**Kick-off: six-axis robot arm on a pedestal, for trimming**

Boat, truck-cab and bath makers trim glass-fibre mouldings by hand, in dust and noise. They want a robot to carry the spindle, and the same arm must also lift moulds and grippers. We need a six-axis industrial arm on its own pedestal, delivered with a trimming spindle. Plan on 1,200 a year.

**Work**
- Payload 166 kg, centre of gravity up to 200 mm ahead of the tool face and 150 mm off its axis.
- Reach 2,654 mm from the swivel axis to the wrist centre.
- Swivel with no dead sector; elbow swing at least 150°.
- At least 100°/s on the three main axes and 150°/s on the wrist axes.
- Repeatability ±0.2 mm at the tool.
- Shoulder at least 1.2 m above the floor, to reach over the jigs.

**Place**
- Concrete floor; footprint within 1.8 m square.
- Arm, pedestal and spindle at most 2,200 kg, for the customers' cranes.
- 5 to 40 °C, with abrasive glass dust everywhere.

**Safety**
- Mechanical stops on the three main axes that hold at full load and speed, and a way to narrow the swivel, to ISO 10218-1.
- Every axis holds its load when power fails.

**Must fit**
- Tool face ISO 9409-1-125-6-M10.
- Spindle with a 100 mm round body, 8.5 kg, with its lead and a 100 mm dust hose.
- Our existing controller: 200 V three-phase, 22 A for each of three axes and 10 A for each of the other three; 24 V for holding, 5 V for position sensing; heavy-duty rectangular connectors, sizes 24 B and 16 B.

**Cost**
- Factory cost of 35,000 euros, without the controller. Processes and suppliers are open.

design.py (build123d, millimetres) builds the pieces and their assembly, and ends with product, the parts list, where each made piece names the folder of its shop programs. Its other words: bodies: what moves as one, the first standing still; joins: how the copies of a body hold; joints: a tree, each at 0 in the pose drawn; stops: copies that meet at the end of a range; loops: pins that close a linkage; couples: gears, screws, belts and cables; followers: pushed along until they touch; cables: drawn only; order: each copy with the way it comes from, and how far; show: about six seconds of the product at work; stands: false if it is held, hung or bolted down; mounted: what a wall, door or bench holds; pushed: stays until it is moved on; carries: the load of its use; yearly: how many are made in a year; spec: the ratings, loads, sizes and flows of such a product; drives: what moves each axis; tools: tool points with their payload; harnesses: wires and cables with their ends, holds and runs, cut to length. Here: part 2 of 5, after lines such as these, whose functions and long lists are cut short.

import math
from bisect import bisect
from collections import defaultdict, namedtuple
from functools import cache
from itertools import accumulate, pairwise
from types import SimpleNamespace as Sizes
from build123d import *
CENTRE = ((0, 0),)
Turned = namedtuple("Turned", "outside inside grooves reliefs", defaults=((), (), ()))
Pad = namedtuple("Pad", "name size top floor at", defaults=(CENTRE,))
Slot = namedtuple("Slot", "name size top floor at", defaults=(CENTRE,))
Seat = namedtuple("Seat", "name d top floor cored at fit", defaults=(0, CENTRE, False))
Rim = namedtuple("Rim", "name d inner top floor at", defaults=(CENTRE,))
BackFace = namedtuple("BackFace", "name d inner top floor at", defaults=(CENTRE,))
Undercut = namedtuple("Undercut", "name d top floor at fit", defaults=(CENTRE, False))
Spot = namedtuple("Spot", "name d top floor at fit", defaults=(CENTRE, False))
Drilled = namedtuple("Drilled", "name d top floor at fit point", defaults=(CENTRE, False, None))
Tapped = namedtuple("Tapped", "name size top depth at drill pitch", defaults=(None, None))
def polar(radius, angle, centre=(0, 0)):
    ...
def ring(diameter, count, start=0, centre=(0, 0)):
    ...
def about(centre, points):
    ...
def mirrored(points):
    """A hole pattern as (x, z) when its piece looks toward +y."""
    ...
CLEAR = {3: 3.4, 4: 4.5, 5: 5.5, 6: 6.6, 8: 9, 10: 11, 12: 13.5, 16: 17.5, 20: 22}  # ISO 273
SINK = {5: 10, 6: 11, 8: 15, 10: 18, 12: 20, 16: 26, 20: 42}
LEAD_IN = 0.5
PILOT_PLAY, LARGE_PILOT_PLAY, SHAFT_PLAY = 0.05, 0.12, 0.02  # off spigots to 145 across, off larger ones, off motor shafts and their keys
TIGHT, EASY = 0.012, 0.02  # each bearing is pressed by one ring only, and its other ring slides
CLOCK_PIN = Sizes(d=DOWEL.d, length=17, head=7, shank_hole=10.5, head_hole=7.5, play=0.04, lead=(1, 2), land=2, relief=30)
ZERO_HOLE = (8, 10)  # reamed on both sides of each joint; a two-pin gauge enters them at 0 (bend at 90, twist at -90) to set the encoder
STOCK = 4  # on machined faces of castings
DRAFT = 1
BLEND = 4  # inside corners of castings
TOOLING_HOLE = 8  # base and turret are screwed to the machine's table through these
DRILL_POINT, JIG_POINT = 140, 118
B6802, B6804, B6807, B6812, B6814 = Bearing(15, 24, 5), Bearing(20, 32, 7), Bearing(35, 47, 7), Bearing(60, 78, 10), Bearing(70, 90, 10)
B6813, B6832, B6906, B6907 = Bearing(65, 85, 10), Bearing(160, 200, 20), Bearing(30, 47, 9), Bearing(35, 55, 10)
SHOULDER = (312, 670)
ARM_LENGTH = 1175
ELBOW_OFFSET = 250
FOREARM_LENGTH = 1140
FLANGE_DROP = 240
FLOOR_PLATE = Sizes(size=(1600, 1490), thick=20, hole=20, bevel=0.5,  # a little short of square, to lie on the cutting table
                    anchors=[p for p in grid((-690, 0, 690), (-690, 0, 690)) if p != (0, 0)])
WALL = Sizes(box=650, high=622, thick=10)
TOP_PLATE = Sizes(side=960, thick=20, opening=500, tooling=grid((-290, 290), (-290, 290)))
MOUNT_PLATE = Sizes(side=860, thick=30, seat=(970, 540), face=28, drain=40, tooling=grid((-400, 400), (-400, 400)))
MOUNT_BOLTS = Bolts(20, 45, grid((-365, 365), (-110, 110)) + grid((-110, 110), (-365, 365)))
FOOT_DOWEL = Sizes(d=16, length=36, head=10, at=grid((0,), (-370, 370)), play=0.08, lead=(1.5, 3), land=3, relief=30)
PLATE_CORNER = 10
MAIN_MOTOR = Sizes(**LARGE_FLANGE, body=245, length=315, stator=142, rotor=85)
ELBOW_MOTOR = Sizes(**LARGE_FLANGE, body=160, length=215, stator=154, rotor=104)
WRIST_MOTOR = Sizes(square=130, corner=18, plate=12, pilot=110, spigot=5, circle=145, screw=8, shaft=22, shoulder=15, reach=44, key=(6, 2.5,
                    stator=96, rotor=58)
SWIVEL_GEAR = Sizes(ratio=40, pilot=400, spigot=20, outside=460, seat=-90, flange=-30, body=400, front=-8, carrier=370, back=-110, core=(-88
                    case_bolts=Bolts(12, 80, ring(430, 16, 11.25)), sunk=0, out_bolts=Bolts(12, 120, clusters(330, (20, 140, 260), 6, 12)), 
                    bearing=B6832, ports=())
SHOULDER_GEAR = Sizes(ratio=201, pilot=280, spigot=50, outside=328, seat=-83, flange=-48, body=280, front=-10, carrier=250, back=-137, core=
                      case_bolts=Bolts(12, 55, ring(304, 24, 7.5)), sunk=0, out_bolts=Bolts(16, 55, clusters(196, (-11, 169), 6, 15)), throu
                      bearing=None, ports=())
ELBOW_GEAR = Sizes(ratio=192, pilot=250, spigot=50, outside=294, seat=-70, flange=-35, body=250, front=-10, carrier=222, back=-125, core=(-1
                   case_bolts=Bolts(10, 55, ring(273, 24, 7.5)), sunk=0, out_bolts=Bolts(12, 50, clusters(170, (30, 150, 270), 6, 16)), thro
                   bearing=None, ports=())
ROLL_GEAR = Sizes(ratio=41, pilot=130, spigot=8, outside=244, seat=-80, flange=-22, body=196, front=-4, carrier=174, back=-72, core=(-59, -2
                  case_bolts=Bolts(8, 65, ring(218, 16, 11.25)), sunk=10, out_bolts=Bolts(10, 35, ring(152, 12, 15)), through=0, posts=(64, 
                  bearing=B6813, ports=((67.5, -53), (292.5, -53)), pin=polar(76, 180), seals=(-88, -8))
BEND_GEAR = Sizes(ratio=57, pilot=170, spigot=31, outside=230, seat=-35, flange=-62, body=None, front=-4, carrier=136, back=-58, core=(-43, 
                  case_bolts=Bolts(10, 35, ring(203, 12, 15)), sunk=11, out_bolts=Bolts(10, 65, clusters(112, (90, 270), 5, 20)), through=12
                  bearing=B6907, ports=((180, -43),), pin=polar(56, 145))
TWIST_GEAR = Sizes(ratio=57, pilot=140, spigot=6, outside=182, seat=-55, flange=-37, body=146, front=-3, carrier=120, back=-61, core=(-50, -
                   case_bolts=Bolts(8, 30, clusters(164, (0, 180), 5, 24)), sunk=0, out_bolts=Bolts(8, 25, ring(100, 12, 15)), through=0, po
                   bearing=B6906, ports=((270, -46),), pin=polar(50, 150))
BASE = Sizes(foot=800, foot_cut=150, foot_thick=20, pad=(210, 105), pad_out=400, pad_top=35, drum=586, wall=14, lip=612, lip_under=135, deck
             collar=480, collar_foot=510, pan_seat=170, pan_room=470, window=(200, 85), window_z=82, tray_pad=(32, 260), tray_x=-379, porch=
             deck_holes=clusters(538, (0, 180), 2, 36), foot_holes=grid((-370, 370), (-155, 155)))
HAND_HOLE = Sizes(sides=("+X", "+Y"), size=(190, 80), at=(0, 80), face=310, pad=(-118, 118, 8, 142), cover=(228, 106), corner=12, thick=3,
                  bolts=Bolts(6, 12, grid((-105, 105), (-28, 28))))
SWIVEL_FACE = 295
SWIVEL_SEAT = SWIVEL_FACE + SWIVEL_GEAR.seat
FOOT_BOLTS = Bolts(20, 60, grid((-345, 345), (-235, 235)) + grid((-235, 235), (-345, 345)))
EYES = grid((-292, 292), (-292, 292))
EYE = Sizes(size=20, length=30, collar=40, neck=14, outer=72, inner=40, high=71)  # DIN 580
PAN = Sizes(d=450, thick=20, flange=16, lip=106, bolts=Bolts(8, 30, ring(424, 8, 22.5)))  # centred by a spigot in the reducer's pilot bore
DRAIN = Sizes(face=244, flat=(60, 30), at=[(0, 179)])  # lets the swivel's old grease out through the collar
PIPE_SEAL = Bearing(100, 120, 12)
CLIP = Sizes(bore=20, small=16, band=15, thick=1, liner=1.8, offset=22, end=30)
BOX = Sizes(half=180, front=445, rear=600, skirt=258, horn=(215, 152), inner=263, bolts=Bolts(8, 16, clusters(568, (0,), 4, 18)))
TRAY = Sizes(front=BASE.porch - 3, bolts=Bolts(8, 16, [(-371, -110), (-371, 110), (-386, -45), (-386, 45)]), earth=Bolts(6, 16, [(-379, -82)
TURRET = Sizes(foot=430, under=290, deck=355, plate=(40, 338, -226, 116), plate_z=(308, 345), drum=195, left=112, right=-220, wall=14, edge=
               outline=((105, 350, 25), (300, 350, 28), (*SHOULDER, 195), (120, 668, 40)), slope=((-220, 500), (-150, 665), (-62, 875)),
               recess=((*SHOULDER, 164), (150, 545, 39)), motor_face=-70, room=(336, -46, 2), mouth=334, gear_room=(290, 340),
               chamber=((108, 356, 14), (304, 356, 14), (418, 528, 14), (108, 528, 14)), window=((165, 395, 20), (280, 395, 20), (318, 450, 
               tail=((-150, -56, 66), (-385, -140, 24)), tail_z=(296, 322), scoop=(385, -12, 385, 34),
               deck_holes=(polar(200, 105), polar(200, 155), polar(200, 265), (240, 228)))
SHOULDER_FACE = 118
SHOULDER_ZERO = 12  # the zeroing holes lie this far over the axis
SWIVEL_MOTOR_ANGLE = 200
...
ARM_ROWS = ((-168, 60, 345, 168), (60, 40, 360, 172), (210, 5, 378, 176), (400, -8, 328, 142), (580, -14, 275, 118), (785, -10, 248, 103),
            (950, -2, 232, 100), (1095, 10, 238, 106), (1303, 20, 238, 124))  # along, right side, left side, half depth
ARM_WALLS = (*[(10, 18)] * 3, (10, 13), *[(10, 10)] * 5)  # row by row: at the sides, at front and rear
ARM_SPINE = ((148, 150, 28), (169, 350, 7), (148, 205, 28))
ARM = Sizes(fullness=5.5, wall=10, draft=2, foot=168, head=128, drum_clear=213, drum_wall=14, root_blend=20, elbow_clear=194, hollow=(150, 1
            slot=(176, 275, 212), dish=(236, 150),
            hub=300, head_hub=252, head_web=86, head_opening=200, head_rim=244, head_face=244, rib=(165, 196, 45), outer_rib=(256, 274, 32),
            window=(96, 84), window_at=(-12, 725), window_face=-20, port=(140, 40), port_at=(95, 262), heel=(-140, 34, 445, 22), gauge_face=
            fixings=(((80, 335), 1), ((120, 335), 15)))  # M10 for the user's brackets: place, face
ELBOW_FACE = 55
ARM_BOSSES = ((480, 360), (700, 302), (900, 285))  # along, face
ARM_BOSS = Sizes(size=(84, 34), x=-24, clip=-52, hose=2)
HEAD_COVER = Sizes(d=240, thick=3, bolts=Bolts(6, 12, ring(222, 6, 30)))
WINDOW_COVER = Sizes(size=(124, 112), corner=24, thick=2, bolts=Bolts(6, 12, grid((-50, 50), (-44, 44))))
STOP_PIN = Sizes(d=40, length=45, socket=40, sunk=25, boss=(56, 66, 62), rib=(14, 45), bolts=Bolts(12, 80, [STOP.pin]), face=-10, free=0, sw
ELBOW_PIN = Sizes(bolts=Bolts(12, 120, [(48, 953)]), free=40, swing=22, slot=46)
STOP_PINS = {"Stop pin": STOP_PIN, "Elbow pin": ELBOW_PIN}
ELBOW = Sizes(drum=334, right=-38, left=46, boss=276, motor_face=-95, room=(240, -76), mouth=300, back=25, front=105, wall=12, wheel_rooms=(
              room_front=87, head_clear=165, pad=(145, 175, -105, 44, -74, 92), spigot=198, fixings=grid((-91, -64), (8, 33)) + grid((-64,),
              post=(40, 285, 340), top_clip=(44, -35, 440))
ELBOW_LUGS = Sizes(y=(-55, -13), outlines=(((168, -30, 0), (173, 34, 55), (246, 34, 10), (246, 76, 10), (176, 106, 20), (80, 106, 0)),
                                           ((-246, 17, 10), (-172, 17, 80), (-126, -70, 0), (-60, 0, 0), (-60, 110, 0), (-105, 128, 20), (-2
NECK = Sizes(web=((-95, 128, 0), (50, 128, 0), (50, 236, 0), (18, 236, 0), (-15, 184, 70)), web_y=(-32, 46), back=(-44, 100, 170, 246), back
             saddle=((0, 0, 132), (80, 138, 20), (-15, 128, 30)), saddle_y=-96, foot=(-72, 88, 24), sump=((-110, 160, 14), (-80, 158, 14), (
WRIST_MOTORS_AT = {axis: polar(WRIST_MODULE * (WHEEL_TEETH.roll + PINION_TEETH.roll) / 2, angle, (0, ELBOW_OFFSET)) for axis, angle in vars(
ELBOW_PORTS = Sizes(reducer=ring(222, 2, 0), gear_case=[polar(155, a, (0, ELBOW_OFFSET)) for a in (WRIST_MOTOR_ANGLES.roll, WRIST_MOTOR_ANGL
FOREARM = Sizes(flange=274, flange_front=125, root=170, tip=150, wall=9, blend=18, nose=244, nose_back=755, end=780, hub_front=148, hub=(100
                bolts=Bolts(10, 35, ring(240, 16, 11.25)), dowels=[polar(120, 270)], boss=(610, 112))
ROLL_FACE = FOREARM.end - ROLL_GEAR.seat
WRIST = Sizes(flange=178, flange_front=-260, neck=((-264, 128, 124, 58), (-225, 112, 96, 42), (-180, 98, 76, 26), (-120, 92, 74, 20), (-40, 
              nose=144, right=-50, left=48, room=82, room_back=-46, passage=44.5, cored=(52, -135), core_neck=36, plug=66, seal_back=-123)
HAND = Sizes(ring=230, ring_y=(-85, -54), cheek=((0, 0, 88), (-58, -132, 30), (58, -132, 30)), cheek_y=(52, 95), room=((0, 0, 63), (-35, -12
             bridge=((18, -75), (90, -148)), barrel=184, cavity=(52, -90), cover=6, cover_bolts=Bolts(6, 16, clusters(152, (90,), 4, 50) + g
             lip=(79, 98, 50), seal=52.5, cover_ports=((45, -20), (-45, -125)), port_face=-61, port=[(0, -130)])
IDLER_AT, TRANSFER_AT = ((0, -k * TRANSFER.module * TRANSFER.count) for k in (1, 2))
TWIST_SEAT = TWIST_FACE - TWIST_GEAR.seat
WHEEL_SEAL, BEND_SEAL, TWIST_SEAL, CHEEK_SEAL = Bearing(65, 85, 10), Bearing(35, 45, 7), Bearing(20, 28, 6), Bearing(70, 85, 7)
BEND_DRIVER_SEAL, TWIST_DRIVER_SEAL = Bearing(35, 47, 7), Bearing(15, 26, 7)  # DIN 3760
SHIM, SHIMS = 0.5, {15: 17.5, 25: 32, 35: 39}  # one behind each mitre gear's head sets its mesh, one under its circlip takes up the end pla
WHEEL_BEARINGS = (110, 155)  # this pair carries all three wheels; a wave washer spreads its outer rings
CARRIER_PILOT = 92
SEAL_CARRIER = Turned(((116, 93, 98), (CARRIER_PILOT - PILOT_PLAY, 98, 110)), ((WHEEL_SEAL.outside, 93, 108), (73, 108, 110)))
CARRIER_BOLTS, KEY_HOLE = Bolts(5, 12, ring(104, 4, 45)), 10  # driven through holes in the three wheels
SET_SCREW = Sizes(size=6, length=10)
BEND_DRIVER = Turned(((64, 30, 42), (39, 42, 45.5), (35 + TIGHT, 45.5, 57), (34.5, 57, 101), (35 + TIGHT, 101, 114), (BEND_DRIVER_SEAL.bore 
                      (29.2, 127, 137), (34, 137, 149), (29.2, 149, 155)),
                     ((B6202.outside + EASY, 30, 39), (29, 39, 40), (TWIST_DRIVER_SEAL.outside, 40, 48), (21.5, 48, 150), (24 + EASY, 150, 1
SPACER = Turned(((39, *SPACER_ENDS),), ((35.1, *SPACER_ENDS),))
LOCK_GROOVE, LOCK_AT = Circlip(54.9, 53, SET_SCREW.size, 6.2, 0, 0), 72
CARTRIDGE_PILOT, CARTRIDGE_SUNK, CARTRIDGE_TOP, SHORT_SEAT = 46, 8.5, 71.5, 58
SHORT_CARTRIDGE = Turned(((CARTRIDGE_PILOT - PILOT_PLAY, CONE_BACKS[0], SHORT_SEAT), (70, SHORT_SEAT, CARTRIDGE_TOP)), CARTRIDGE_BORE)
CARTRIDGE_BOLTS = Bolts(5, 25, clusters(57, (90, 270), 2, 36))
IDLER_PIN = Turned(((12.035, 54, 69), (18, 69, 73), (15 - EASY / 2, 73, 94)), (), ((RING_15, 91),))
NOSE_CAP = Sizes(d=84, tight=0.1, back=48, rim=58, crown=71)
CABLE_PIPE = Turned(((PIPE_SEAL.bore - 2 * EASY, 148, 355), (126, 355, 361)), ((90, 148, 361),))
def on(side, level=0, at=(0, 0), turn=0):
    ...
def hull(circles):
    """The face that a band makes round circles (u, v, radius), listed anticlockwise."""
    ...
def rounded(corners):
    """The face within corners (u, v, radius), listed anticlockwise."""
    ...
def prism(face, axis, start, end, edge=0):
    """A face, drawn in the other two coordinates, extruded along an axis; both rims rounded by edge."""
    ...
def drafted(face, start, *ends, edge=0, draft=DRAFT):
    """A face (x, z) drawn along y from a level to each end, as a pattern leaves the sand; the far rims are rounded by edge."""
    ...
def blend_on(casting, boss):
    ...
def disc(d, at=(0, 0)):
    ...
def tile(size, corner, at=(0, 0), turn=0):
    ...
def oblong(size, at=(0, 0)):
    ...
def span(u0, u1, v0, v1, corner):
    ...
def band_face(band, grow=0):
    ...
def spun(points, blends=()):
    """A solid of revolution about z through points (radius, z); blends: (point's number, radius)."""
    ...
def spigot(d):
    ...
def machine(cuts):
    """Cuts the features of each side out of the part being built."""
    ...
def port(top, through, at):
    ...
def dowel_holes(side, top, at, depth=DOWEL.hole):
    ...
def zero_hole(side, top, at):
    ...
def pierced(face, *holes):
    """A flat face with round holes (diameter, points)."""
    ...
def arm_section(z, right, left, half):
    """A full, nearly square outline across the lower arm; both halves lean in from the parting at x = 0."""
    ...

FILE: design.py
def barrel(row, radius):
    """Rows that close an end of the arm as a barrel about y."""
    z, right, left, half = row
    return [(z + radius * (1 - math.sqrt(1 - f * f)), right, left, half * f) for f in (0.15, 0.3, 0.45, 0.6, 0.7, 0.8, 0.87, 0.93, 0.97, 0.99, 1)]


def even(rows, count):
    """Rows at even steps, on curves that pass through the given ones without overshoot."""
    steps = [math.hypot(b[0] - a[0], max(abs(v - u) for u, v in zip(a[1:], b[1:]))) for a, b in pairwise(rows)]
    rates = [[(v - u) / h for u, v in zip(a, b)] for (a, b), h in zip(pairwise(rows), steps)]
    slopes = [rates[0], *([2 * p * q / (p + q) if p * q > 0 else 0 for p, q in zip(a, b)] for a, b in pairwise(rates)), rates[-1]]
    out = []
    for i in range(count):
        s, k = i * sum(steps) / (count - 1), 0
        while k < len(steps) - 1 and s > steps[k]:
            s, k = s - steps[k], k + 1
        t, h = s / steps[k], steps[k]
        out.append([(1 + 2 * t) * (1 - t) ** 2 * a + t * (1 - t) ** 2 * h * p + t * t * (3 - 2 * t) * b + t * t * (t - 1) * h * q
                    for a, b, p, q in zip(rows[k], rows[k + 1], slopes[k], slopes[k + 1])])
    return out


@cache
def arm_loft(cored=False):
    wall = ARM.wall * cored
    rows = [(z, right + side, left - side, half - end) for (z, right, left, half), (side, end) in zip(ARM_ROWS, ARM_WALLS)] if cored else list(ARM_ROWS)
    head = barrel((rows[-1][0] - wall, *rows[-1][1:]), wall - ARM.head)[::-1]
    foot = [] if wall else barrel(rows[0], ARM.foot)
    return Solid.make_loft([arm_section(*row) for row in even(foot + rows[1:-1] + head, 36 if wall else 46)])


# ---------------------------------------------------------------- castings

def base_casting():
    half, cut, draft = BASE.foot / 2, BASE.foot / 2 - BASE.foot_cut, 2
    inner, bore = BASE.drum / 2 - BASE.wall, SWIVEL_GEAR.pilot / 2 - STOCK
    with BuildPart() as base:
        with BuildSketch(Plane.XY.offset(-STOCK)) as foot:
            Polygon((half, -cut), (half, cut), (cut, half), (-cut, half), (-half, cut), (-half, -cut), (-cut, -half), (cut, -half), align=None)
            fillet(foot.vertices(), 30)
        extrude(amount=BASE.foot_thick + STOCK, taper=draft)
        with BuildSketch():
            with PolarLocations(BASE.pad_out, 4, 45):
                RectangleRounded(*BASE.pad[::-1], 26)
            with Locations((BASE.tray_x, 0)):
                RectangleRounded(*BASE.tray_pad, 15)
        extrude(amount=BASE.pad_top + STOCK, taper=draft)
        fillet(base.edges(Select.NEW), BLEND)
        # the porch that leads the harnesses from the connector box
        add(prism(span(-BOX.half, BOX.half, BASE.foot_thick / 2, BASE.deck + STOCK, BLEND), "X", BASE.porch, -inner / 2)
            - prism(span(BASE.wall - BOX.half, BOX.half - BASE.wall, -BASE.foot_thick, BASE.lip_under, 10), "X", BASE.porch, -inner / 2))
        add(prism(disc(2 * inner + BASE.wall), "Z", -STOCK, BASE.deck + STOCK), mode=Mode.SUBTRACT)
        add(spun([(inner + 4, -STOCK), (BASE.drum / 2 + 4, -STOCK), (BASE.drum / 2, BASE.lip_under), (BASE.lip / 2, BASE.lip_under), (BASE.lip / 2 - 1, BASE.deck + STOCK),
                  (BASE.collar_foot / 2, BASE.deck + STOCK), (BASE.collar / 2, SWIVEL_SEAT + STOCK), (bore - 2, SWIVEL_SEAT + STOCK), (bore, BASE.pan_seat - STOCK),
                  (BASE.pan_room / 2 + 2, BASE.pan_seat - STOCK), (BASE.collar_foot / 2, BASE.deck - 20), (inner, BASE.deck - 20)], ((2, 6), (3, 4), (11, 10))))
        add(Rot(0, 0, 180) * prism(band_face(RAIL, 1), "Z", BASE.shelf_under, BASE.deck + STOCK))
        for _, axis in HAND_HOLE.sides:
            add(prism(span(*HAND_HOLE.pad, 6), axis, inner / 2, HAND_HOLE.face) - prism(disc(2 * inner + BASE.wall), "Z", 0, BASE.deck))
            add(prism(tile(HAND_HOLE.size, 30, HAND_HOLE.at), axis, inner / 2, HAND_HOLE.face), mode=Mode.SUBTRACT)
        add(prism(tile(BASE.window, 25, (0, BASE.window_z)), "X", -BASE.lip / 2, -inner + 20), mode=Mode.SUBTRACT)
    return base.part


HAND_HOLE_SCREWS = Tapped("cover screws", HAND_HOLE.bolts.size, HAND_HOLE.face, 12, about(HAND_HOLE.at, HAND_HOLE.bolts.at))
BASE_CUTS = {
    "-Z": [Seat("mounting face", 960, -STOCK, 0, BASE.drum - 2 * BASE.wall),
           Seat("grease pan seat", BASE.pan_room, BASE.pan_seat - STOCK, BASE.pan_seat, 380),
           Drilled("dowels", FOOT_DOWEL.d, 0, FOOT_DOWEL.head + 1, FOOT_DOWEL.at, True, JIG_POINT),
           Tapped("grease pan screws", 8, BASE.pan_seat, 18, PAN.bolts.at)],
    "+Z": [Seat("reducer seat", BASE.collar + 20, SWIVEL_SEAT + STOCK, SWIVEL_SEAT, 380),
           Seat("reducer pilot", SWIVEL_GEAR.pilot, SWIVEL_SEAT, BASE.pan_seat - 1, 386, fit=True),
           Rim("deck", 2 * (WAY.radius + STOCK) + RAIL.wide, BASE.collar_foot + 8, BASE.deck + STOCK, BASE.deck),
           Pad("tray pad", (BASE.tray_pad[0] + 12, BASE.tray_pad[1] + 12), BASE.pad_top + STOCK, BASE.pad_top, [(BASE.tray_x - 5, 0)]),
           Pad("drain flat", DRAIN.flat, SWIVEL_SEAT, BASE.deck + STOCK, [(0, DRAIN.face + DRAIN.flat[1] / 2)]),
           Spot("washer and eye seats", SINK[20], BASE.pad_top + STOCK, BASE.pad_top, FOOT_BOLTS.at + EYES),
           Drilled("foot screws", CLEAR[20], BASE.pad_top, -1, FOOT_BOLTS.at),
           Tapped("eye bolts", EYE.size, BASE.pad_top, BASE.pad_top + 5, EYES),
           Tapped("reducer screws", 12, SWIVEL_SEAT, 24, SWIVEL_GEAR.case_bolts.at),
           Tapped("box screws", 8, BASE.deck, 15, BOX.bolts.at),
           Tapped("rail screws", RAIL_BOLTS.size, BASE.deck, 27, [(-x, y) for x, y in RAIL_BOLTS.at]),
           Tapped("limit blocks", 16, BASE.deck, 20, LIMIT_HOLES),
           Tapped("tray screws", 8, BASE.pad_top, 16, TRAY.bolts.at),
           Tapped("earth screw", 6, BASE.pad_top, 15, TRAY.earth.at)],
    "+Y": [port(DRAIN.face, DRAIN.face - SWIVEL_GEAR.pilot / 2 + 2, DRAIN.at), zero_hole("+Y", DRAIN.face, (0, SWIVEL_SEAT - 10)), HAND_HOLE_SCREWS],
    "+X": [HAND_HOLE_SCREWS]}

BASE_TOOLING = {"+Z": [Drilled("tooling holes", TOOLING_HOLE, BASE.deck + STOCK, BASE.shelf_under - 1, BASE.deck_holes),
                       Drilled("tooling holes", TOOLING_HOLE, BASE.foot_thick, -STOCK - 1, BASE.foot_holes)]}


def make_base():
    with BuildPart() as base:
        add(base_casting())
        machine(BASE_TOOLING)
        machine(BASE_CUTS)
    return base.part


def turret_casting():
    t = TURRET
    with BuildPart() as horn:  # the shoulder housing, with its sloping right side and the motor's recess
        add(drafted(hull(t.outline), 0, t.right, t.left))
        with BuildSketch(Plane.YZ):
            with BuildLine():
                ThreePointArc(*t.slope)
                Polyline(t.slope[2], (t.right - 20, t.slope[2][1]), (t.right - 20, t.slope[0][1]), t.slope[0])
            make_face()
        extrude(amount=2 * SHOULDER[0], mode=Mode.SUBTRACT)
        fillet([e for e in horn.edges().filter_by(Axis.X) if abs(e.center().Z - t.slope[0][1]) < 1], 80)
        fillet([e for e in horn.edges() if e.bounding_box().max.Y < -1 and not (e.bounding_box().size.X > 250 and e.bounding_box().size.Z < 1 and e.center().Z > t.deck)], t.edge)
        add(drafted(hull(t.recess), t.motor_face - STOCK, t.right - 20, draft=-DRAFT), mode=Mode.SUBTRACT)
        add(prism(span(0, SHOULDER[0], t.ledge, t.slope[2][1], 5), "Y", 0, t.left) - drafted(disc(2 * t.drum, SHOULDER), 0, t.left), mode=Mode.SUBTRACT)
    with BuildPart() as chamber:  # under the shoulder, a wall's thickness from all round it
        add(prism(hull(t.chamber), "Y", t.right + t.wall, t.left - t.wall, 8))
        add(prism(span(0, 2 * SHOULDER[0], t.slope[0][1] - t.wall, t.ledge, 5), "Y", t.right, t.motor_face + t.wall), mode=Mode.SUBTRACT)
        add(prism(disc(t.room[0] + 2 * t.wall, SHOULDER), "Y", t.right, t.left), mode=Mode.SUBTRACT)
        add(prism(disc(2 * (t.scoop[3] + t.wall), t.scoop[::2]), "Y", t.scoop[1] - 60, t.scoop[1] + 16), mode=Mode.SUBTRACT)
        add(prism(disc(SWIVEL_GEAR.carrier), "Z", t.under, t.deck), mode=Mode.SUBTRACT)
    with BuildPart() as turret:
        add(horn.part)
        blend_on(turret, prism(disc(t.foot), "Z", t.under, t.deck + STOCK, 5))
        add(prism(span(*t.plate, 24), "Z", *t.plate_z, 4))
        blend_on(turret, prism(hull(t.tail), "Z", *t.tail_z, 5))
        blend_on(turret, prism(tile((DOG.size[0] + 10, DOG.size[1] + 40), 10, DOG.at), "Z", DOG.top - DOG.sunk, t.plate_z[1] - 10))
        add(Pos(*NOSE_BOSS.at) * Rot(0, NOSE_BOSS.tilt, 0) * prism(disc(NOSE_BOSS.d), "Z", -10, NOSE_BOSS.high, 3))
        # stool of the swivel motor
        add(prism(disc(STOOL.column, SWIVEL_MOTOR_AT), "Z", t.under + 2, STOOL.top - 10, 3))
        blend_on(turret, prism(tile((STOOL.square, STOOL.square), 26, SWIVEL_MOTOR_AT, SWIVEL_MOTOR_ANGLE), "Z", STOOL.top - STOOL.plate, STOOL.top + STOCK, 3))
        # lugs of the balancer on their shelf
        add(prism(disc(LUGS.d, BALANCER.low), "Y", LUGS.inner[0], LUGS.inner[1], 6))
        add(prism(span(*LUGS.shelf, *LUGS.shelf_z, 14), "Y", LUGS.inner[0] + 10, LUGS.outer[1] - 10, 4))
        blend_on(turret, prism(hull(((*BALANCER.low, LUGS.d / 2), *LUGS.foot)), "Y", LUGS.outer[0], LUGS.outer[1] + 2 * STOCK, 4))
        add(prism(span(*LUGS.rib, 10), "Y", t.left - 20, LUGS.inner[1] - 10))
        # seats of the shoulder's stops and of the harness clips
        add(prism(rounded(ANVIL), "Y", *[NOSE_STOP.at[1] + way * (NOSE_STOP.pad[1] / 2 + BLEND) for way in (-1, 1)], BLEND)
            - prism(span(0, 2 * SHOULDER[0], NOSE_STOP.face, t.ledge, 5), "Y", t.left, LUGS.inner[1]))
        add(prism(disc(NOSE_STOP.well[0], NOSE_STOP.at), "Z", NOSE_STOP.well[1], NOSE_STOP.face + 10, BLEND), mode=Mode.SUBTRACT)
        blend_on(turret, prism(tile((STOP.block[0] - 4, STOP.block[1]), 8, STOP.at), "Z", 670, STOP.seat + STOCK))
        add(prism(hull(STOP.bracket), "Y", *STOP.bracket_y))
        for at in TURRET_CLIPS.rear:
            blend_on(turret, prism(tile((40, 76), 12, at), "X", TURRET_CLIPS.face - STOCK, 90))
        blend_on(turret, prism(tile((56, 34), 14, POST_AT), "Y", LUGS.outer[1], TURRET_CLIPS.post[1] + STOCK))
        add(prism(disc(2 * t.scoop[3], t.scoop[::2]), "Y", t.scoop[1] - 60, t.scoop[1] + 16, 24), mode=Mode.SUBTRACT)
        # cored rooms
        add(prism(disc(t.room[0], SHOULDER), "Y", *t.room[1:], 10), mode=Mode.SUBTRACT)
        add(prism(disc(SHOULDER_GEAR.pilot - 2 * STOCK, SHOULDER), "Y", -20, t.left), mode=Mode.SUBTRACT)
        add(prism(disc(t.mouth + 4, SHOULDER), "Y", SHOULDER_SEAT + STOCK, t.left + 10), mode=Mode.SUBTRACT)
        add(prism(disc(MAIN_MOTOR.pilot - 2 * STOCK, SHOULDER), "Y", t.motor_face - 10, 0), mode=Mode.SUBTRACT)
        add(chamber.part, mode=Mode.SUBTRACT)
        add(prism(disc(LUGS.cored[0], BALANCER.low), "Y", t.left - 2 * t.wall, LUGS.cored[1], 6), mode=Mode.SUBTRACT)
        add(prism(hull(TURRET_COVER.outline), "Y", TURRET_COVER_FACE - STOCK, t.right + 14))
        add(prism(hull(t.window), "Y", t.right - 20, t.right + 40), mode=Mode.SUBTRACT)
        add(prism(disc(t.gear_room[0]), "Z", t.under - 10, t.gear_room[1], 5), mode=Mode.SUBTRACT)
        add(prism(disc(PIPE_SEAL.bore - 2 * STOCK), "Z", t.under, t.deck + 10), mode=Mode.SUBTRACT)
        add(prism(disc(STOOL.well, SWIVEL_MOTOR_AT), "Z", STOOL.floor, STOOL.top + 10, 3), mode=Mode.SUBTRACT)
    return turret.part


SHOULDER_SEAT = SHOULDER_FACE + SHOULDER_GEAR.seat
TURRET_COVER_FACE = TURRET.right - 2
POST_AT = (TURRET_CLIPS.post[0] + 10, TURRET_CLIPS.post[2])
LUG_FACE = LUGS.outer[1] + STOCK
LOW_PIN, HIGH_PIN = (Turned(((BALANCER.pin - PILOT_PLAY, start, face + KEEPER.pin_end),), (), ((KEEPER.groove, face),))
                     for start, face in ((LUGS.inner[1] - 40, LUG_FACE), (ARM.rib[0] + 2, ARM.pin_boss[2])))
TURRET_CUTS = {
    "-Z": [Seat("swivel reducer seat", SWIVEL_GEAR.carrier, TURRET.under, SWIVEL_FACE, TURRET.gear_room[0], fit=True),
           Seat("pipe bore", PIPE_SEAL.bore, TURRET.gear_room[1], TURRET.deck + 1, 90, fit=True),
           Undercut("pipe flange seat", CABLE_PIPE.outside[1][0] + 2, TURRET.deck, TURRET.deck + 6),
           Tapped("pipe screws", 6, TURRET.gear_room[1], 18, PIPE_BOLTS.at),
           Pad("dog seat", (DOG.size[0] + 32, DOG.size[1] + 0.2), DOG.top - DOG.sunk, DOG.top, [DOG.at]),
           Tapped("carrier screws", 12, SWIVEL_FACE, 28, SWIVEL_GEAR.out_bolts.at),
           Tapped("dog screws", DOG.bolts.size, DOG.top, 27, about(DOG.at, DOG.bolts.at)),
           Drilled("nose tube's screw", CLEAR[NOSE_STOP.bolts.size], NOSE_STOP.under, NOSE_STOP.well[1] + 1, [NOSE_STOP.at])],
    "+Z": [Seat("swivel motor face", 250, STOOL.top + STOCK, STOOL.top, STOOL.well, [SWIVEL_MOTOR_AT]),
           Seat("swivel motor pilot", MAIN_MOTOR.pilot, STOOL.top, STOOL.top - 5, STOOL.well, [SWIVEL_MOTOR_AT], True),
           Pad("stop block seat", (STOP.block[0] + 8, STOP.block[1] + 8), 805, STOP.seat, [STOP.at]),
           Pad("buffer seat", (STOP.buffer[0] + 12, STOP.buffer[1] + 24), STOP.shelf + STOCK, STOP.shelf, [(STOP.buffer_at[0] - 5, STOP.buffer_at[1])]),
           Spot("plug seat", 20, TURRET.deck + STOCK, TURRET.deck, TURRET_PORTS.swivel),
           Tapped("swivel motor screws", 12, STOOL.top, 20, ring(MAIN_MOTOR.circle, 4, SWIVEL_MOTOR_ANGLE + 45, SWIVEL_MOTOR_AT), 28),
           Tapped("stop block screws", 12, STOP.seat, 19, about(STOP.at, STOP.holes)),
           Tapped("buffer screw", 12, STOP.shelf, 20, [STOP.buffer_at]),
           port(TURRET.deck, 17, TURRET_PORTS.swivel)],
    "+Y": [Seat("shoulder reducer seat", TURRET.mouth, SHOULDER_SEAT + STOCK, SHOULDER_SEAT, 270, [SHOULDER]),
           Seat("shoulder reducer pilot", SHOULDER_GEAR.pilot, SHOULDER_SEAT, TURRET.room[2] - 1, 270, [SHOULDER], True),
           Seat("pin seat", LUGS.d + 4, LUG_FACE + STOCK, LUG_FACE, 0, [BALANCER.low]),
           Pad("clip post", (66, 44), TURRET_CLIPS.post[1] + STOCK, TURRET_CLIPS.post[1], [POST_AT]),
           Drilled("balancer pin", BALANCER.pin, LUG_FACE, LUGS.cored[1] - 3, [BALANCER.low], True),
           Tapped("reducer screws", 12, SHOULDER_SEAT, 24, about(SHOULDER, SHOULDER_GEAR.case_bolts.at)),
           zero_hole("+Y", TURRET.foot / 2, (0, TURRET.plate_z[0])),
           Tapped("keeper screws", 6, LUG_FACE, 14, about(BALANCER.low, mirrored(KEEPER.bolts.at))),
           Tapped("harness clip", 6, TURRET_CLIPS.post[1], 13, [(TURRET_CLIPS.post[0] + CLIP.offset, TURRET_CLIPS.post[2])])],
    "-Y": [Seat("shoulder motor face", 250, TURRET.motor_face - STOCK, TURRET.motor_face, 104, [SHOULDER]),
           Seat("shoulder motor pilot", MAIN_MOTOR.pilot, TURRET.motor_face, TURRET.room[1] + 1, 104, [SHOULDER], True),
           Pad("cover seat", (310, 160), TURRET_COVER_FACE - STOCK, TURRET_COVER_FACE, [(233, 428)]),
           Spot("plug seats", 20, TURRET.motor_face - STOCK, TURRET.motor_face, TURRET_PORTS.shoulder),
           Tapped("shoulder motor screws", 12, TURRET.motor_face, 20, ring(MAIN_MOTOR.circle, 4, 45, SHOULDER), 26),
           Tapped("cover screws", 6, TURRET_COVER_FACE, 12, TURRET_COVER.bolts.at),
           port(TURRET.motor_face, 26, TURRET_PORTS.shoulder)],
    "-X": [Pad("harness clip seats", (54, 90), TURRET_CLIPS.face - STOCK, TURRET_CLIPS.face, TURRET_CLIPS.rear),
           zero_hole("-X", SHOULDER[0] - TURRET.drum + 1.5, (85, SHOULDER[1] + SHOULDER_ZERO)),
           Tapped("harness clips", 6, TURRET_CLIPS.face, 13, about((0, -CLIP.offset), TURRET_CLIPS.rear))]}

TURRET_TOOLING = {"+Z": [Drilled("tooling holes", TOOLING_HOLE, TURRET.deck + STOCK, TURRET.under - 1, TURRET.deck_holes[:-1]),
                         Drilled("tooling hole", TOOLING_HOLE, LUGS.shelf_z[1], LUGS.shelf_z[0] - 1, TURRET.deck_holes[-1:])]}


def make_turret():
    with BuildPart() as turret:
        add(turret_casting())
        machine(TURRET_TOOLING)
        machine(TURRET_CUTS)
    return turret.part


ELBOW_AT = (0, ARM_LENGTH)


def pin_boss(pin, d):
    return oblong((d + pin.swing, d), *pin.bolts.at) if pin.swing else disc(d, *pin.bolts.at)


@cache
def arm_skin():
    """The lower arm as the sand sees it from outside, with its hubs and bosses."""
    with BuildPart() as skin:
        add(arm_loft())
        add(prism(disc(2 * ARM.drum_clear), "Y", -60, SHOULDER_FACE + 2, ARM.root_blend), mode=Mode.SUBTRACT)
        add(prism(disc(2 * ARM.elbow_clear, ELBOW_AT), "Y", -60, ELBOW_FACE + 2, 6), mode=Mode.SUBTRACT)
        blend_on(skin, prism(disc(ARM.hub), "Y", SHOULDER_FACE - STOCK, ARM.dish[1]))
        add(prism(disc(ARM.head_hub, ELBOW_AT), "Y", ELBOW_FACE - STOCK, ARM.head_web + 12, 3))
        blend_on(skin, prism(disc(ARM.head_rim, ELBOW_AT), "Y", ARM.head_face - 55, ARM.head_face + STOCK, 3))
        blend_on(skin, prism(disc(ARM.pin_boss[0], BALANCER.high), "Y", ARM.pin_boss[1], ARM.pin_boss[2] + STOCK, 3))
        blend_on(skin, prism(tile(WINDOW_COVER.size, WINDOW_COVER.corner, ARM.window_at), "Y", ARM.window_face - STOCK, 20))
        for along, face in ARM_BOSSES:
            blend_on(skin, prism(tile(ARM_BOSS.size, 15, (ARM_BOSS.x, along)), "Y", 215, face + STOCK))
        for pin in STOP_PINS.values():
            blend_on(skin, prism(pin_boss(pin, STOP_PIN.boss[0]), "Y", STOP_PIN.face - STOCK, 30))
        add(prism(disc(3 * ZERO_HOLE[0], ARM.gauge_at), "X", ARM.gauge_face, ARM.wall - ARM.foot, 2))
        blend_on(skin, prism(hull(((ARM.heel[1], ARM.heel[2] - 14, ARM.heel[3]), (ARM.heel[1], ARM.heel[2] + 14, ARM.heel[3]))), "X", ARM.heel[0] - 14, ARM.heel[0] + 40, 12))
    return skin.part


def arm_floor(level):
    """The metal under the core, blended into the front and rear walls."""
    half = ARM_ROWS[2][3] - ARM_WALLS[2][1] + 1
    return span(-250, 250, -50, level + 2 * ARM.floor_blend, 10) - span(-half, half, level, ARM_LENGTH, ARM.floor_blend)


@cache
def arm_room():
    """The cored room in the lower arm, with the fork's slot and all windows."""
    with BuildPart() as room:
        add(arm_loft(cored=True))
        add(prism(disc(2 * (ARM.drum_clear + ARM.drum_wall)), "Y", -60, ARM.slot[0] - 20), mode=Mode.SUBTRACT)
        for level, side in zip(ARM.hollow, (420, ARM.slot[0] - 20)):
            add(prism(arm_floor(level), "Y", -60, side), mode=Mode.SUBTRACT)
        add(prism(hull(ARM_SPINE), "X", -200, 200), mode=Mode.SUBTRACT)
        add(prism(disc(2 * (ARM.elbow_clear + ARM.wall), ELBOW_AT), "Y", -60, ELBOW_FACE + 16, 6), mode=Mode.SUBTRACT)
        add(prism(disc(ARM.head_hub + 10, ELBOW_AT), "Y", -60, ARM.head_web + STOCK, 6), mode=Mode.SUBTRACT)
        add(prism(disc(ARM.head_rim + 10, ELBOW_AT), "Y", ARM.head_face - 26, 300), mode=Mode.SUBTRACT)
        for near, far, half in (ARM.rib, ARM.outer_rib):
            add(prism(span(near, far, BALANCER.high[1] - half, BALANCER.high[1] + half, 8), "X", -200, 200), mode=Mode.SUBTRACT)
        add(prism(disc(ARM.pin_boss[0] - 4, BALANCER.high), "Y", ARM.pin_boss[1], 400, 4), mode=Mode.SUBTRACT)
        for pin in STOP_PINS.values():
            add(prism(pin_boss(pin, STOP_PIN.boss[1]), "Y", -40, STOP_PIN.boss[2] + pin.free, 8), mode=Mode.SUBTRACT)
        add(prism(disc(STOP_PIN.d - 2 * STOCK, *ELBOW_PIN.bolts.at), "Y", -30, STOP_PIN_FLOOR + ELBOW_PIN.free - STOCK))
        add(prism(tile((2 * STOP_PIN.rib[1], STOP_PIN.rib[0]), 5, (0, STOP.pin[1])), "X", -200, 200), mode=Mode.SUBTRACT)
        for at, face in ARM.fixings:
            add(prism(disc(30, at), "Y", -40, face + 26, 5), mode=Mode.SUBTRACT)
        add(prism(span(*ARM.slot[:2], -230, ARM.slot[2], 30), "X", -220, 220))
        add(prism(disc(ARM.dish[0]), "Y", ARM.dish[1] + STOCK, 400, 4))
        add(prism(disc(ARM.head_opening, ELBOW_AT), "Y", ARM.head_web + 20, 300))
        add(prism(tile(ARM.window, 26, ARM.window_at), "Y", -60, 40))
        add(prism(tile(ARM.port, 18, ARM.port_at), "X", 100, 220))
    return room.part


@cache
def arm_casting():
    with BuildPart() as arm:
        add(arm_skin())
        add(arm_room(), mode=Mode.SUBTRACT)
    return arm.part


STOP_PIN_FLOOR = STOP_PIN.face + STOP_PIN.socket
ARM_CUTS = {
    "-Y": [Seat("shoulder seat", SHOULDER_GEAR.carrier, SHOULDER_FACE - STOCK, SHOULDER_FACE, fit=True),
           Seat("elbow seat", ELBOW_GEAR.carrier, ELBOW_FACE - STOCK, ELBOW_FACE, 0, [ELBOW_AT], True),
           Pad("window seat", (WINDOW_COVER.size[0] + 12, WINDOW_COVER.size[1] + 12), ARM.window_face - STOCK, ARM.window_face, [ARM.window_at]),
           Spot("stop pin seat", STOP_PIN.boss[0] + 4, STOP_PIN.face - STOCK, STOP_PIN.face, STOP_PIN.bolts.at),
           Slot("buffer seat", (STOP_PIN.boss[0] + 4 + ELBOW_PIN.swing, STOP_PIN.boss[0] + 4), STOP_PIN.face - STOCK, STOP_PIN.face, ELBOW_PIN.bolts.at),
           Slot("elbow pin's slot", (ELBOW_PIN.slot + ELBOW_PIN.swing, ELBOW_PIN.slot), STOP_PIN.face, STOP_PIN.face + ELBOW_PIN.free, ELBOW_PIN.bolts.at),
           *[Seat("stop pin socket", STOP_PIN.d, STOP_PIN.face + pin.free, STOP_PIN_FLOOR + pin.free, at=pin.bolts.at) for pin in STOP_PINS.values()],
           *[cut for at, face in ARM.fixings for cut in (Spot("fixing seat", 24, -STOCK, face, [at]), Tapped("fixing", 10, face, 15, [at]))],
           Drilled("shoulder screws", CLEAR[16], SHOULDER_FACE, ARM.dish[1] + 6, mirrored(SHOULDER_GEAR.out_bolts.at)),
           Drilled("elbow screws", CLEAR[12], ELBOW_FACE, ARM.head_web + 6, about(ELBOW_AT, mirrored(ELBOW_GEAR.out_bolts.at))),
           Tapped("window screws", 6, ARM.window_face, 12, about(ARM.window_at, WINDOW_COVER.bolts.at)),
           *[Tapped("stop pin screw", pin.bolts.size, STOP_PIN_FLOOR + pin.free, 23, pin.bolts.at) for pin in STOP_PINS.values()]],
    "+Y": [Seat("cover seat", ARM.head_rim + 12, ARM.head_face + STOCK, ARM.head_face, ARM.head_opening, [ELBOW_AT]),
           Seat("pin boss", ARM.pin_boss[0] + 12, ARM.pin_boss[2] + 2 * STOCK, ARM.pin_boss[2], 0, [BALANCER.high]),
           *[Pad("clip boss", (ARM_BOSS.size[0] + 8, ARM_BOSS.size[1] + 8), face + STOCK, face, [(ARM_BOSS.x, along)]) for along, face in ARM_BOSSES],
           Spot("shoulder screw seats", SINK[16], ARM.dish[1] + STOCK + 1, ARM.dish[1], mirrored(SHOULDER_GEAR.out_bolts.at)),
           Spot("elbow screw seats", SINK[12], ARM.head_web + STOCK + 1, ARM.head_web, about(ELBOW_AT, mirrored(ELBOW_GEAR.out_bolts.at))),
           Drilled("balancer pin", BALANCER.pin, ARM.pin_boss[2], ARM.rib[0] - 3, [BALANCER.high], True),
           Tapped("keeper screws", 6, ARM.pin_boss[2], 14, about(BALANCER.high, mirrored(KEEPER.bolts.at))),
           Tapped("cover screws", 6, ARM.head_face, 12, about(ELBOW_AT, HEAD_COVER.bolts.at)),
           *[Tapped("harness clip", 6, face, 12, [(ARM_BOSS.clip + CLIP.offset, along)]) for along, face in ARM_BOSSES],
           *[Tapped("hose clip", 8, face, 13, [(ARM_BOSS.hose, along)]) for along, face in ARM_BOSSES[::2]]],
    "-X": [zero_hole("-X", ARM.gauge_face, ARM.gauge_at), zero_hole("-X", -ARM.head_hub / 2, (72, ARM_LENGTH))]}


def make_lower_arm():
    with BuildPart() as arm:
        add(arm_casting())
        machine(ARM_CUTS)
    return arm.part


FOREARM_AT = (0, ELBOW_OFFSET)
CASE_FRONT = ELBOW.front - 3
ELBOW_SEAT = ELBOW_FACE + ELBOW_GEAR.seat

def elbow_casting():
    e = ELBOW
    corners = (("bend", -45), ("bend", 45), ("twist", 45), ("twist", 135), ("roll", 135), ("roll", 225))
    with BuildPart() as housing:
        add(prism(hull([(*FOREARM_AT, FOREARM.flange / 2 + 2), *[(*polar(58, angle, WRIST_MOTORS_AT[axis]), 27) for axis, angle in corners], NECK.foot]), "X", e.back - STOCK, CASE_FRONT))
        fillet(housing.faces().sort_by(Axis.X)[-1].edges(), 16)
        blend_on(housing, prism(tile((56, 40), 14, (e.post[0] + 12, e.post[2])), "Y", 160, e.post[1] + STOCK))
        add(prism(tile((56, 40), 14, (e.top_clip[0] + 10, e.top_clip[1])), "Z", e.top_clip[2] - 14, e.top_clip[2] + STOCK))
        add(prism(disc(FOREARM.flange, FOREARM_AT), "X", e.back + 10, e.front + STOCK))
        add(prism(disc(2 * e.head_clear), "Y", e.left, 200), mode=Mode.SUBTRACT)
        add(prism(disc(250), "Y", -220, e.motor_face - STOCK), mode=Mode.SUBTRACT)
        add(drafted(disc(e.drum), 0, e.right, e.left, edge=6))
        add(drafted(disc(e.boss), 0, e.motor_face - STOCK, edge=10))
        blend_on(housing, prism(span(*e.pad[2:], 10), "X", *e.pad[:2], 4))
        add(prism(span(e.pad[2] + 20, e.pad[3] - 8, e.pad[4] + 12, e.pad[5] - 12, 10), "X", e.pad[0] - 40, e.pad[0] + 10))
        blend_on(housing, prism(span(*NECK.back, 20), "X", NECK.back_x, e.back + e.wall, 6))
        add(drafted(hull(NECK.saddle), 0, NECK.saddle_y, edge=6))
        add(drafted(rounded(NECK.web), 0, *NECK.web_y, edge=6))
        for outline in ELBOW_LUGS.outlines:
            add(prism(rounded(outline), "Y", *ELBOW_LUGS.y, 3))
        add(prism(disc(FOREARM.flange + 8, FOREARM_AT), "X", e.front + STOCK, 2 * e.front), mode=Mode.SUBTRACT)
        # cored rooms
        add(prism(disc(e.room[0]), "Y", e.room[1], e.left, 5), mode=Mode.SUBTRACT)
        add(prism(disc(e.mouth + 2), "Y", ELBOW_SEAT + STOCK, e.left + 1), mode=Mode.SUBTRACT)
        add(prism(disc(ELBOW_MOTOR.pilot - 2 * STOCK), "Y", e.motor_face - 10, 0), mode=Mode.SUBTRACT)
        add(prism(hull(NECK.sump), "X", *NECK.sump_x, 10), mode=Mode.SUBTRACT)
        for d, start in e.wheel_rooms:
            add(prism(disc(d, FOREARM_AT), "X", start, e.front + 10), mode=Mode.SUBTRACT)
        for at in WRIST_MOTORS_AT.values():
            add(prism(disc(e.pinion_room, at), "X", e.back + e.wall, e.room_front), mode=Mode.SUBTRACT)
            add(prism(disc(WRIST_MOTOR.pilot - 2 * STOCK, at), "X", e.back - STOCK, e.room_front - 10), mode=Mode.SUBTRACT)
    return housing.part


ELBOW_CUTS = {
    "+Y": [Seat("reducer seat", ELBOW.mouth - 2, ELBOW_SEAT + STOCK, ELBOW_SEAT, ELBOW.room[0]),
           Seat("reducer pilot", ELBOW_GEAR.pilot, ELBOW_SEAT, ELBOW_SEAT - ELBOW_GEAR.spigot - 1, ELBOW.room[0], fit=True),
           Tapped("reducer screws", 10, ELBOW_SEAT, 23, ELBOW_GEAR.case_bolts.at),
           Pad("clip post", (66, 50), ELBOW.post[1] + STOCK, ELBOW.post[1], [(ELBOW.post[0] + 12, ELBOW.post[2])]),
           Tapped("harness clip", 6, ELBOW.post[1], 13, [(ELBOW.post[0] + CLIP.offset, ELBOW.post[2])])],
    "+Z": [Pad("clip seat", (66, 50), ELBOW.top_clip[2] + STOCK, ELBOW.top_clip[2], [(ELBOW.top_clip[0] + 10, ELBOW.top_clip[1])]),
           Tapped("harness clip", 6, ELBOW.top_clip[2], 12, [(ELBOW.top_clip[0] + CLIP.offset, ELBOW.top_clip[1])])],
    "-Y": [Seat("motor face", 248, ELBOW.motor_face - STOCK, ELBOW.motor_face, 104),
           Seat("motor pilot", ELBOW_MOTOR.pilot, ELBOW.motor_face, ELBOW.room[1] + 1, 104, fit=True),
           Tapped("motor screws", 12, ELBOW.motor_face, 23, ring(ELBOW_MOTOR.circle, 4, 45)),
           port(ELBOW.motor_face, 21, ELBOW_PORTS.reducer)],
    "+X": [Seat("forearm face", FOREARM.flange + 3, ELBOW.front + STOCK, ELBOW.front, ELBOW.wheel_rooms[1][0], [FOREARM_AT]),
           Seat("forearm pilot", ELBOW.spigot, ELBOW.front, ELBOW.front - 9, ELBOW.wheel_rooms[1][0], [FOREARM_AT], True),
           dowel_holes("+X", ELBOW.front, about(FOREARM_AT, FOREARM.dowels)),
           Tapped("forearm screws", 10, ELBOW.front, 22, about(FOREARM_AT, FOREARM.bolts.at)),
           Spot("plug seats", 18, CASE_FRONT, CASE_FRONT - 2, ELBOW_PORTS.gear_case),
           port(CASE_FRONT - 2, 15, ELBOW_PORTS.gear_case)],
    "-X": [Pad("motor faces", (WRIST_MOTOR.square + 8,) * 2, ELBOW.back - STOCK, ELBOW.back, list(WRIST_MOTORS_AT.values())),
           Seat("motor pilots", WRIST_MOTOR.pilot, ELBOW.back, ELBOW.back + ELBOW.wall + 1, 100, list(WRIST_MOTORS_AT.values()), True),
           Tapped("motor screws", 8, ELBOW.back, 15, [p for at in WRIST_MOTORS_AT.values() for p in ring(WRIST_MOTOR.circle, 4, 45, at)])]}
ELBOW_HOLES = {"+X": [Tapped("fixings", 6, ELBOW.pad[1], 12, ELBOW.fixings)], "-X": [zero_hole("-X", -ELBOW.drum / 2, (10, 0))]}


def make_elbow_housing():
    with BuildPart() as housing:
        add(elbow_casting())
        machine(ELBOW_CUTS)
        machine(ELBOW_HOLES)
    return housing.part


FOREARM_BACK = ELBOW.front - FOREARM.spigot
CARRIER_FRONT = SEAL_CARRIER.outside[-1][2]
HUB_CORE, HUB_SHOULDER = FOREARM.hub_bore - 2 * STOCK, WHEEL_BEARINGS[1] + B6812.width + 0.1


def forearm_casting():
    f, rear = FOREARM, ELBOW.front - STOCK
    root, tip, bore, pilot = f.root / 2, f.tip / 2, HUB_CORE / 2, ROLL_GEAR.pilot / 2 - STOCK
    with BuildPart() as forearm:
        add(on("+X") * spun([(bore, FOREARM_BACK - STOCK), (ELBOW.spigot / 2 + STOCK, FOREARM_BACK - STOCK), (ELBOW.spigot / 2 + STOCK, rear), (f.flange / 2, rear),
                             (f.flange / 2, f.flange_front + 2), (root, f.flange_front + 4), (tip, f.nose_back - 2), (f.nose / 2, f.nose_back), (f.nose / 2, f.end + STOCK),
                             (pilot, f.end + STOCK), (pilot, f.nose_back), (tip - f.wall, f.nose_back - 30), (root - f.wall, f.hub_front),
                             (f.hub[0] / 2, f.hub_front), (f.hub[0] / 2, f.hub[1]), (bore, f.hub[1])],
                            ((5, f.blend), (6, f.blend), (7, 3), (12, 8), (13, 8), (14, 3))))
        blend_on(forearm, prism(disc(30, (f.boss[0], 0)), "Y", tip - 2, f.boss[1] + STOCK))
    return forearm.part


FOREARM_CUTS = {
    "-X": [Seat("spigot face", ELBOW.spigot + 12, FOREARM_BACK - STOCK, FOREARM_BACK, 64),
           Rim("flange face and spigot", FOREARM.flange + 6, spigot(ELBOW.spigot), FOREARM_BACK, ELBOW.front),
           BackFace("screw seats", FOREARM.flange + 6, 220, FOREARM.flange_front, FOREARM.flange_front + 6),
           Seat("seal carrier pilot", CARRIER_PILOT, FOREARM_BACK, CARRIER_FRONT + LEAD_IN, HUB_CORE, fit=True),
           Seat("bearing seat", B6812.outside + EASY, CARRIER_FRONT + LEAD_IN, HUB_SHOULDER, HUB_CORE, fit=True),
           Seat("passage", FOREARM.hub_bore, HUB_SHOULDER, FOREARM.hub[1] + 1, HUB_CORE),
           Tapped("seal carrier screws", CARRIER_BOLTS.size, FOREARM_BACK, 10, CARRIER_BOLTS.at),
           dowel_holes("-X", ELBOW.front, FOREARM.dowels),
           Drilled("flange screws", CLEAR[10], ELBOW.front, FOREARM.flange_front + 1, FOREARM.bolts.at)],
    "+X": [Seat("reducer face", FOREARM.nose + 6, FOREARM.end + STOCK, FOREARM.end, 120),
           Seat("reducer pilot", ROLL_GEAR.pilot, FOREARM.end, FOREARM.end - ROLL_GEAR.spigot - 1, 120, fit=True),
           Tapped("reducer screws", 8, FOREARM.end, 20, ROLL_GEAR.case_bolts.at, 28)],
    "+Y": [Spot("hose clip boss", 34, FOREARM.boss[1] + STOCK, FOREARM.boss[1], [(FOREARM.boss[0], 0)]),
           zero_hole("+Y", FOREARM.nose / 2, (FOREARM.end - 11, 0)),
           Tapped("hose clip", 8, FOREARM.boss[1], 16, [(FOREARM.boss[0], 0)])]}


def make_forearm():
    with BuildPart() as forearm:
        add(forearm_casting())
        machine(FOREARM_CUTS)
    return forearm.part


WRIST_BACK = ROLL_FACE - FOREARM_LENGTH
DRIVER_BEARINGS = (BEND_DRIVER.outside[2][1] + SHIM, SPACER.outside[0][2])
DRIVER_SHOULDER = -DRIVER_BEARINGS[1] - B6907.width


def wrist_casting():
    w = WRIST
    with BuildPart() as wrist:
        for x, wide, high, corner in w.neck:
            with BuildSketch(Plane.YZ.offset(x)) as section:
                side = (wide - high * math.tan(math.radians(2 * DRAFT))) / 2
                Polygon((wide / 2, 0), (side, high / 2), (-side, high / 2), (-wide / 2, 0), (-side, -high / 2), (side, -high / 2), align=None)
                fillet([v for v in section.vertices() if abs(v.Y) > 1], corner)
        loft()
        blend_on(wrist, prism(disc(w.flange), "X", WRIST_BACK - STOCK, w.flange_front + 3, 2))
        blend_on(wrist, prism(disc(w.nose), "Y", w.right - STOCK, w.left + STOCK, 3))
        add(prism(disc(w.room - 4), "X", 0, w.nose), mode=Mode.SUBTRACT)
        add(prism(disc(w.room), "X", w.room_back, NOSE_CAP.back - 4, 3), mode=Mode.SUBTRACT)
        add(prism(disc(w.core_neck), "X", w.cored[1] - 5, 0), mode=Mode.SUBTRACT)
        add(prism(disc(w.cored[0]), "X", WRIST_BACK - 20, w.cored[1], 4), mode=Mode.SUBTRACT)
        add(prism(disc(BEND_GEAR.nose[0] - 2 * STOCK), "Y", w.right - 10, -10), mode=Mode.SUBTRACT)
    return wrist.part


WRIST_CUTS = {
    "-X": [Seat("flange face", WRIST.flange + 6, WRIST_BACK - STOCK, WRIST_BACK, WRIST.cored[0]),
           Seat("carrier pilot", ROLL_GEAR.nose[0], WRIST_BACK, WRIST_BACK + ROLL_GEAR.nose[1] + 1, WRIST.cored[0], fit=True),
           BackFace("screw seats", WRIST.flange + 6, 134, WRIST.flange_front, WRIST.flange_front + 6),
           dowel_holes("-X", WRIST_BACK, [ROLL_GEAR.pin], CLOCK_PIN.shank_hole),
           Drilled("flange screws", CLEAR[10], WRIST_BACK, WRIST.flange_front + 1, ROLL_GEAR.out_bolts.at)],
    "+X": [Seat("cap seat", NOSE_CAP.d, WRIST.nose / 2 + 1, NOSE_CAP.back, WRIST.room - 4, fit=True),
           Spot("shaft passage", WRIST.passage, WRIST.room_back, WRIST.cored[1] - 2),
           Spot("bearing seat", B6907.outside + EASY, WRIST.room_back, DRIVER_SHOULDER, fit=True),
           Spot("seal seat", BEND_DRIVER_SEAL.outside, DRIVER_SHOULDER, WRIST.seal_back, fit=True)],
    "-Y": [Seat("reducer face", WRIST.nose + 4, WRIST.right - STOCK, WRIST.right, 68),
           Seat("reducer pilot", BEND_GEAR.nose[0], WRIST.right, -10, 68, fit=True),
           dowel_holes("-Y", WRIST.right, mirrored([BEND_GEAR.pin]), CLOCK_PIN.head_hole),
           Tapped("reducer screws", 10, WRIST.right, 22, BEND_GEAR.out_bolts.at)],
    "+Y": [Seat("cartridge face", WRIST.nose + 4, WRIST.left + STOCK, WRIST.left),
           Spot("cartridge pilot", CARTRIDGE_PILOT, WRIST.left, 28, fit=True),
           zero_hole("+Y", WRIST.flange / 2, (WRIST_BACK + 10, 0)),
           Tapped("cartridge screws", 5, WRIST.left, 11.5, CARTRIDGE_BOLTS.at)],
    "+Z": [Spot("plug seat", 20, WRIST.nose / 2, WRIST.plug),
           port(WRIST.plug, WRIST.plug - WRIST.room / 2 + 2, CENTRE),
           zero_hole("+Z", WRIST.nose / 2, (0, 30)),
           Tapped("spacer lock", SET_SCREW.size, WRIST.neck[-1][2] / 2 + STOCK, 20, [(-LOCK_AT, 0)])]}


def make_wrist_body():
    with BuildPart() as wrist:
        add(wrist_casting())
        machine(WRIST_CUTS)
    return wrist.part


def hand_casting():
    h = HAND
    (top, top_z), (wide, wide_z) = h.bridge
    with BuildPart() as hand:
        with BuildSketch(Plane.XY.offset(top_z)):
            RectangleRounded(2 * top, h.cheek_y[0] - h.ring_y[1] + 40, 10)
        with BuildSketch(Plane.XY.offset(wide_z)):
            RectangleRounded(2 * wide, 164, 80)
        loft()
        blend_on(hand, prism(disc(h.barrel), "Z", TWIST_SEAT - STOCK, wide_z + 2, 3))
        blend_on(hand, prism(disc(h.ring), "Y", h.ring_y[0] - STOCK, h.ring_y[1], 3))
        add(prism(hull(h.cheek), "Y", h.cheek_y[0], h.cheek_y[1] + STOCK, 3))
        add(prism(disc(h.lip[1]), "Y", h.lip[2], h.floor, 1.5))
        add(prism(disc(BEND_GEAR.pilot - 2 * STOCK), "Y", h.ring_y[0] - 10, h.ring_y[1] + 0.5), mode=Mode.SUBTRACT)
        add(prism(disc(h.lip[0] - 2 * STOCK), "Y", 0, h.cheek_y[1]), mode=Mode.SUBTRACT)
        add(prism(hull(h.room), "Y", h.floor, h.cheek_y[1] + 20, 2), mode=Mode.SUBTRACT)
        add(prism(disc(h.cavity[0]), "Z", -FLANGE_DROP, h.cavity[1], 6), mode=Mode.SUBTRACT)
    return hand.part


HAND_CUTS = {
    "-Y": [Seat("reducer face", HAND.ring + 6, HAND.ring_y[0] - STOCK, HAND.ring_y[0], 160),
           Seat("reducer pilot", BEND_GEAR.pilot, HAND.ring_y[0], HAND.ring_y[1] + 1, 160, fit=True),
           Tapped("reducer screws", 10, HAND.ring_y[0], 22, BEND_GEAR.case_bolts.at)],
    "+Y": [Pad("cover face", (184, 260), HAND.cheek_y[1] + STOCK, HAND.cheek_y[1], [(0, -37)]),
           Seat("bearing seat", B6814.outside - TIGHT, HAND.floor, HAND.seal + CHEEK_SEAL.width, 70, fit=True),
           Seat("seal seat", CHEEK_SEAL.outside, HAND.seal + CHEEK_SEAL.width, HAND.seal, 70, fit=True),
           Seat("lip", HAND.lip[0], HAND.seal, HAND.lip[2] - 1, 70),
           Seat("cartridge seat", SHORT_CARTRIDGE.outside[-1][0] + 1, HAND.cheek_y[1], SHORT_SEAT, 0, [TRANSFER_AT]),
           Spot("cartridge pilot", CARTRIDGE_PILOT, SHORT_SEAT, 8, [TRANSFER_AT], True),
           Spot("idler pin seat", 20, HAND.floor, IDLER_PIN.outside[0][2], [IDLER_AT]),
           Drilled("idler pin", 12, IDLER_PIN.outside[0][2], HAND.cheek_y[0] - 3, [IDLER_AT], True),
           Tapped("cartridge screws", 5, SHORT_SEAT, 12.5, about(TRANSFER_AT, CARTRIDGE_BOLTS.at)),
           Tapped("cover screws", 6, HAND.cheek_y[1], 12, HAND.cover_bolts.at)],
    "-Z": [Seat("reducer face", TWIST_GEAR.outside + 3, TWIST_SEAT - STOCK, TWIST_SEAT, HAND.cavity[0]),
           Seat("reducer pilot", TWIST_GEAR.pilot, TWIST_SEAT, TWIST_SEAT + TWIST_GEAR.spigot + 1, HAND.cavity[0], fit=True),
           Tapped("reducer screws", 8, TWIST_SEAT, 14, TWIST_GEAR.case_bolts.at)],
    "-X": [Spot("plug seat", 20, -HAND.barrel / 2, HAND.port_face, HAND.port),
           port(HAND.port_face, 2 - HAND.port_face - HAND.cavity[0] / 2, HAND.port)]}
HAND_ZEROS = {"+Z": [zero_hole("+Z", HAND.cheek[0][2], (0, 62))], "-Y": [zero_hole("-Y", -HAND.barrel / 2, (0, TWIST_SEAT + 9))]}


def make_bend_housing():
    with BuildPart() as hand:
        add(hand_casting())
        machine(HAND_CUTS)
        machine(HAND_ZEROS)
    return hand.part


# ---------------------------------------------------------------- plates and sheet

def flat(face, thick):
    with BuildPart() as plate:
        extrude(face, amount=thick)
    return plate.part


def floor_plate_face():
    return pierced(tile(FLOOR_PLATE.size, PLATE_CORNER), (FLOOR_PLATE.hole, [*FLOOR_PLATE.anchors, *CENTRE]))  # the middle hole drains the pedestal


def make_floor_plate():
    with BuildPart() as plate:
        extrude(floor_plate_face(), amount=FLOOR_PLATE.thick)
        chamfer(plate.faces().sort_by(Axis.Z)[-1].outer_wire().edges(), FLOOR_PLATE.bevel)
    return plate.part


def pedestal_wall_face():
    with BuildSketch() as wall:
        Rectangle(WALL.box - WALL.thick, WALL.high, align=Align.MIN)
    return wall.sketch


def make_pedestal_wall():
    return flat(pedestal_wall_face(), WALL.thick)


def top_plate_face():
    return pierced(tile((TOP_PLATE.side,) * 2, PLATE_CORNER), (TOP_PLATE.opening, CENTRE), (CLEAR[MOUNT_BOLTS.size], MOUNT_BOLTS.at))


TOP_PLATE_TOOLING = {"+Z": [Drilled("tooling holes", TOOLING_HOLE, TOP_PLATE.thick, -1, TOP_PLATE.tooling)]}


def make_top_plate():
    with BuildPart() as plate:
        extrude(top_plate_face(), amount=TOP_PLATE.thick)
        machine(TOP_PLATE_TOOLING)
    return plate.part


def mounting_plate_face():
    return pierced(tile((MOUNT_PLATE.side,) * 2, PLATE_CORNER), (MOUNT_PLATE.drain, CENTRE))


MOUNT_PLATE_TOOLING = {"+Z": [Drilled("tooling holes", TOOLING_HOLE, MOUNT_PLATE.thick, -1, MOUNT_PLATE.tooling)]}
MOUNT_PLATE_CUTS = {"+Z": [Rim("robot's seat", *MOUNT_PLATE.seat, MOUNT_PLATE.thick, MOUNT_PLATE.face),
                           Drilled("dowels", FOOT_DOWEL.d, MOUNT_PLATE.face, -1, FOOT_DOWEL.at, True),
                           Tapped("foot screws", FOOT_BOLTS.size, MOUNT_PLATE.face, MOUNT_PLATE.face + 5, FOOT_BOLTS.at),
                           Tapped("pedestal screws", MOUNT_BOLTS.size, MOUNT_PLATE.face, MOUNT_PLATE.face + 5, MOUNT_BOLTS.at)]}
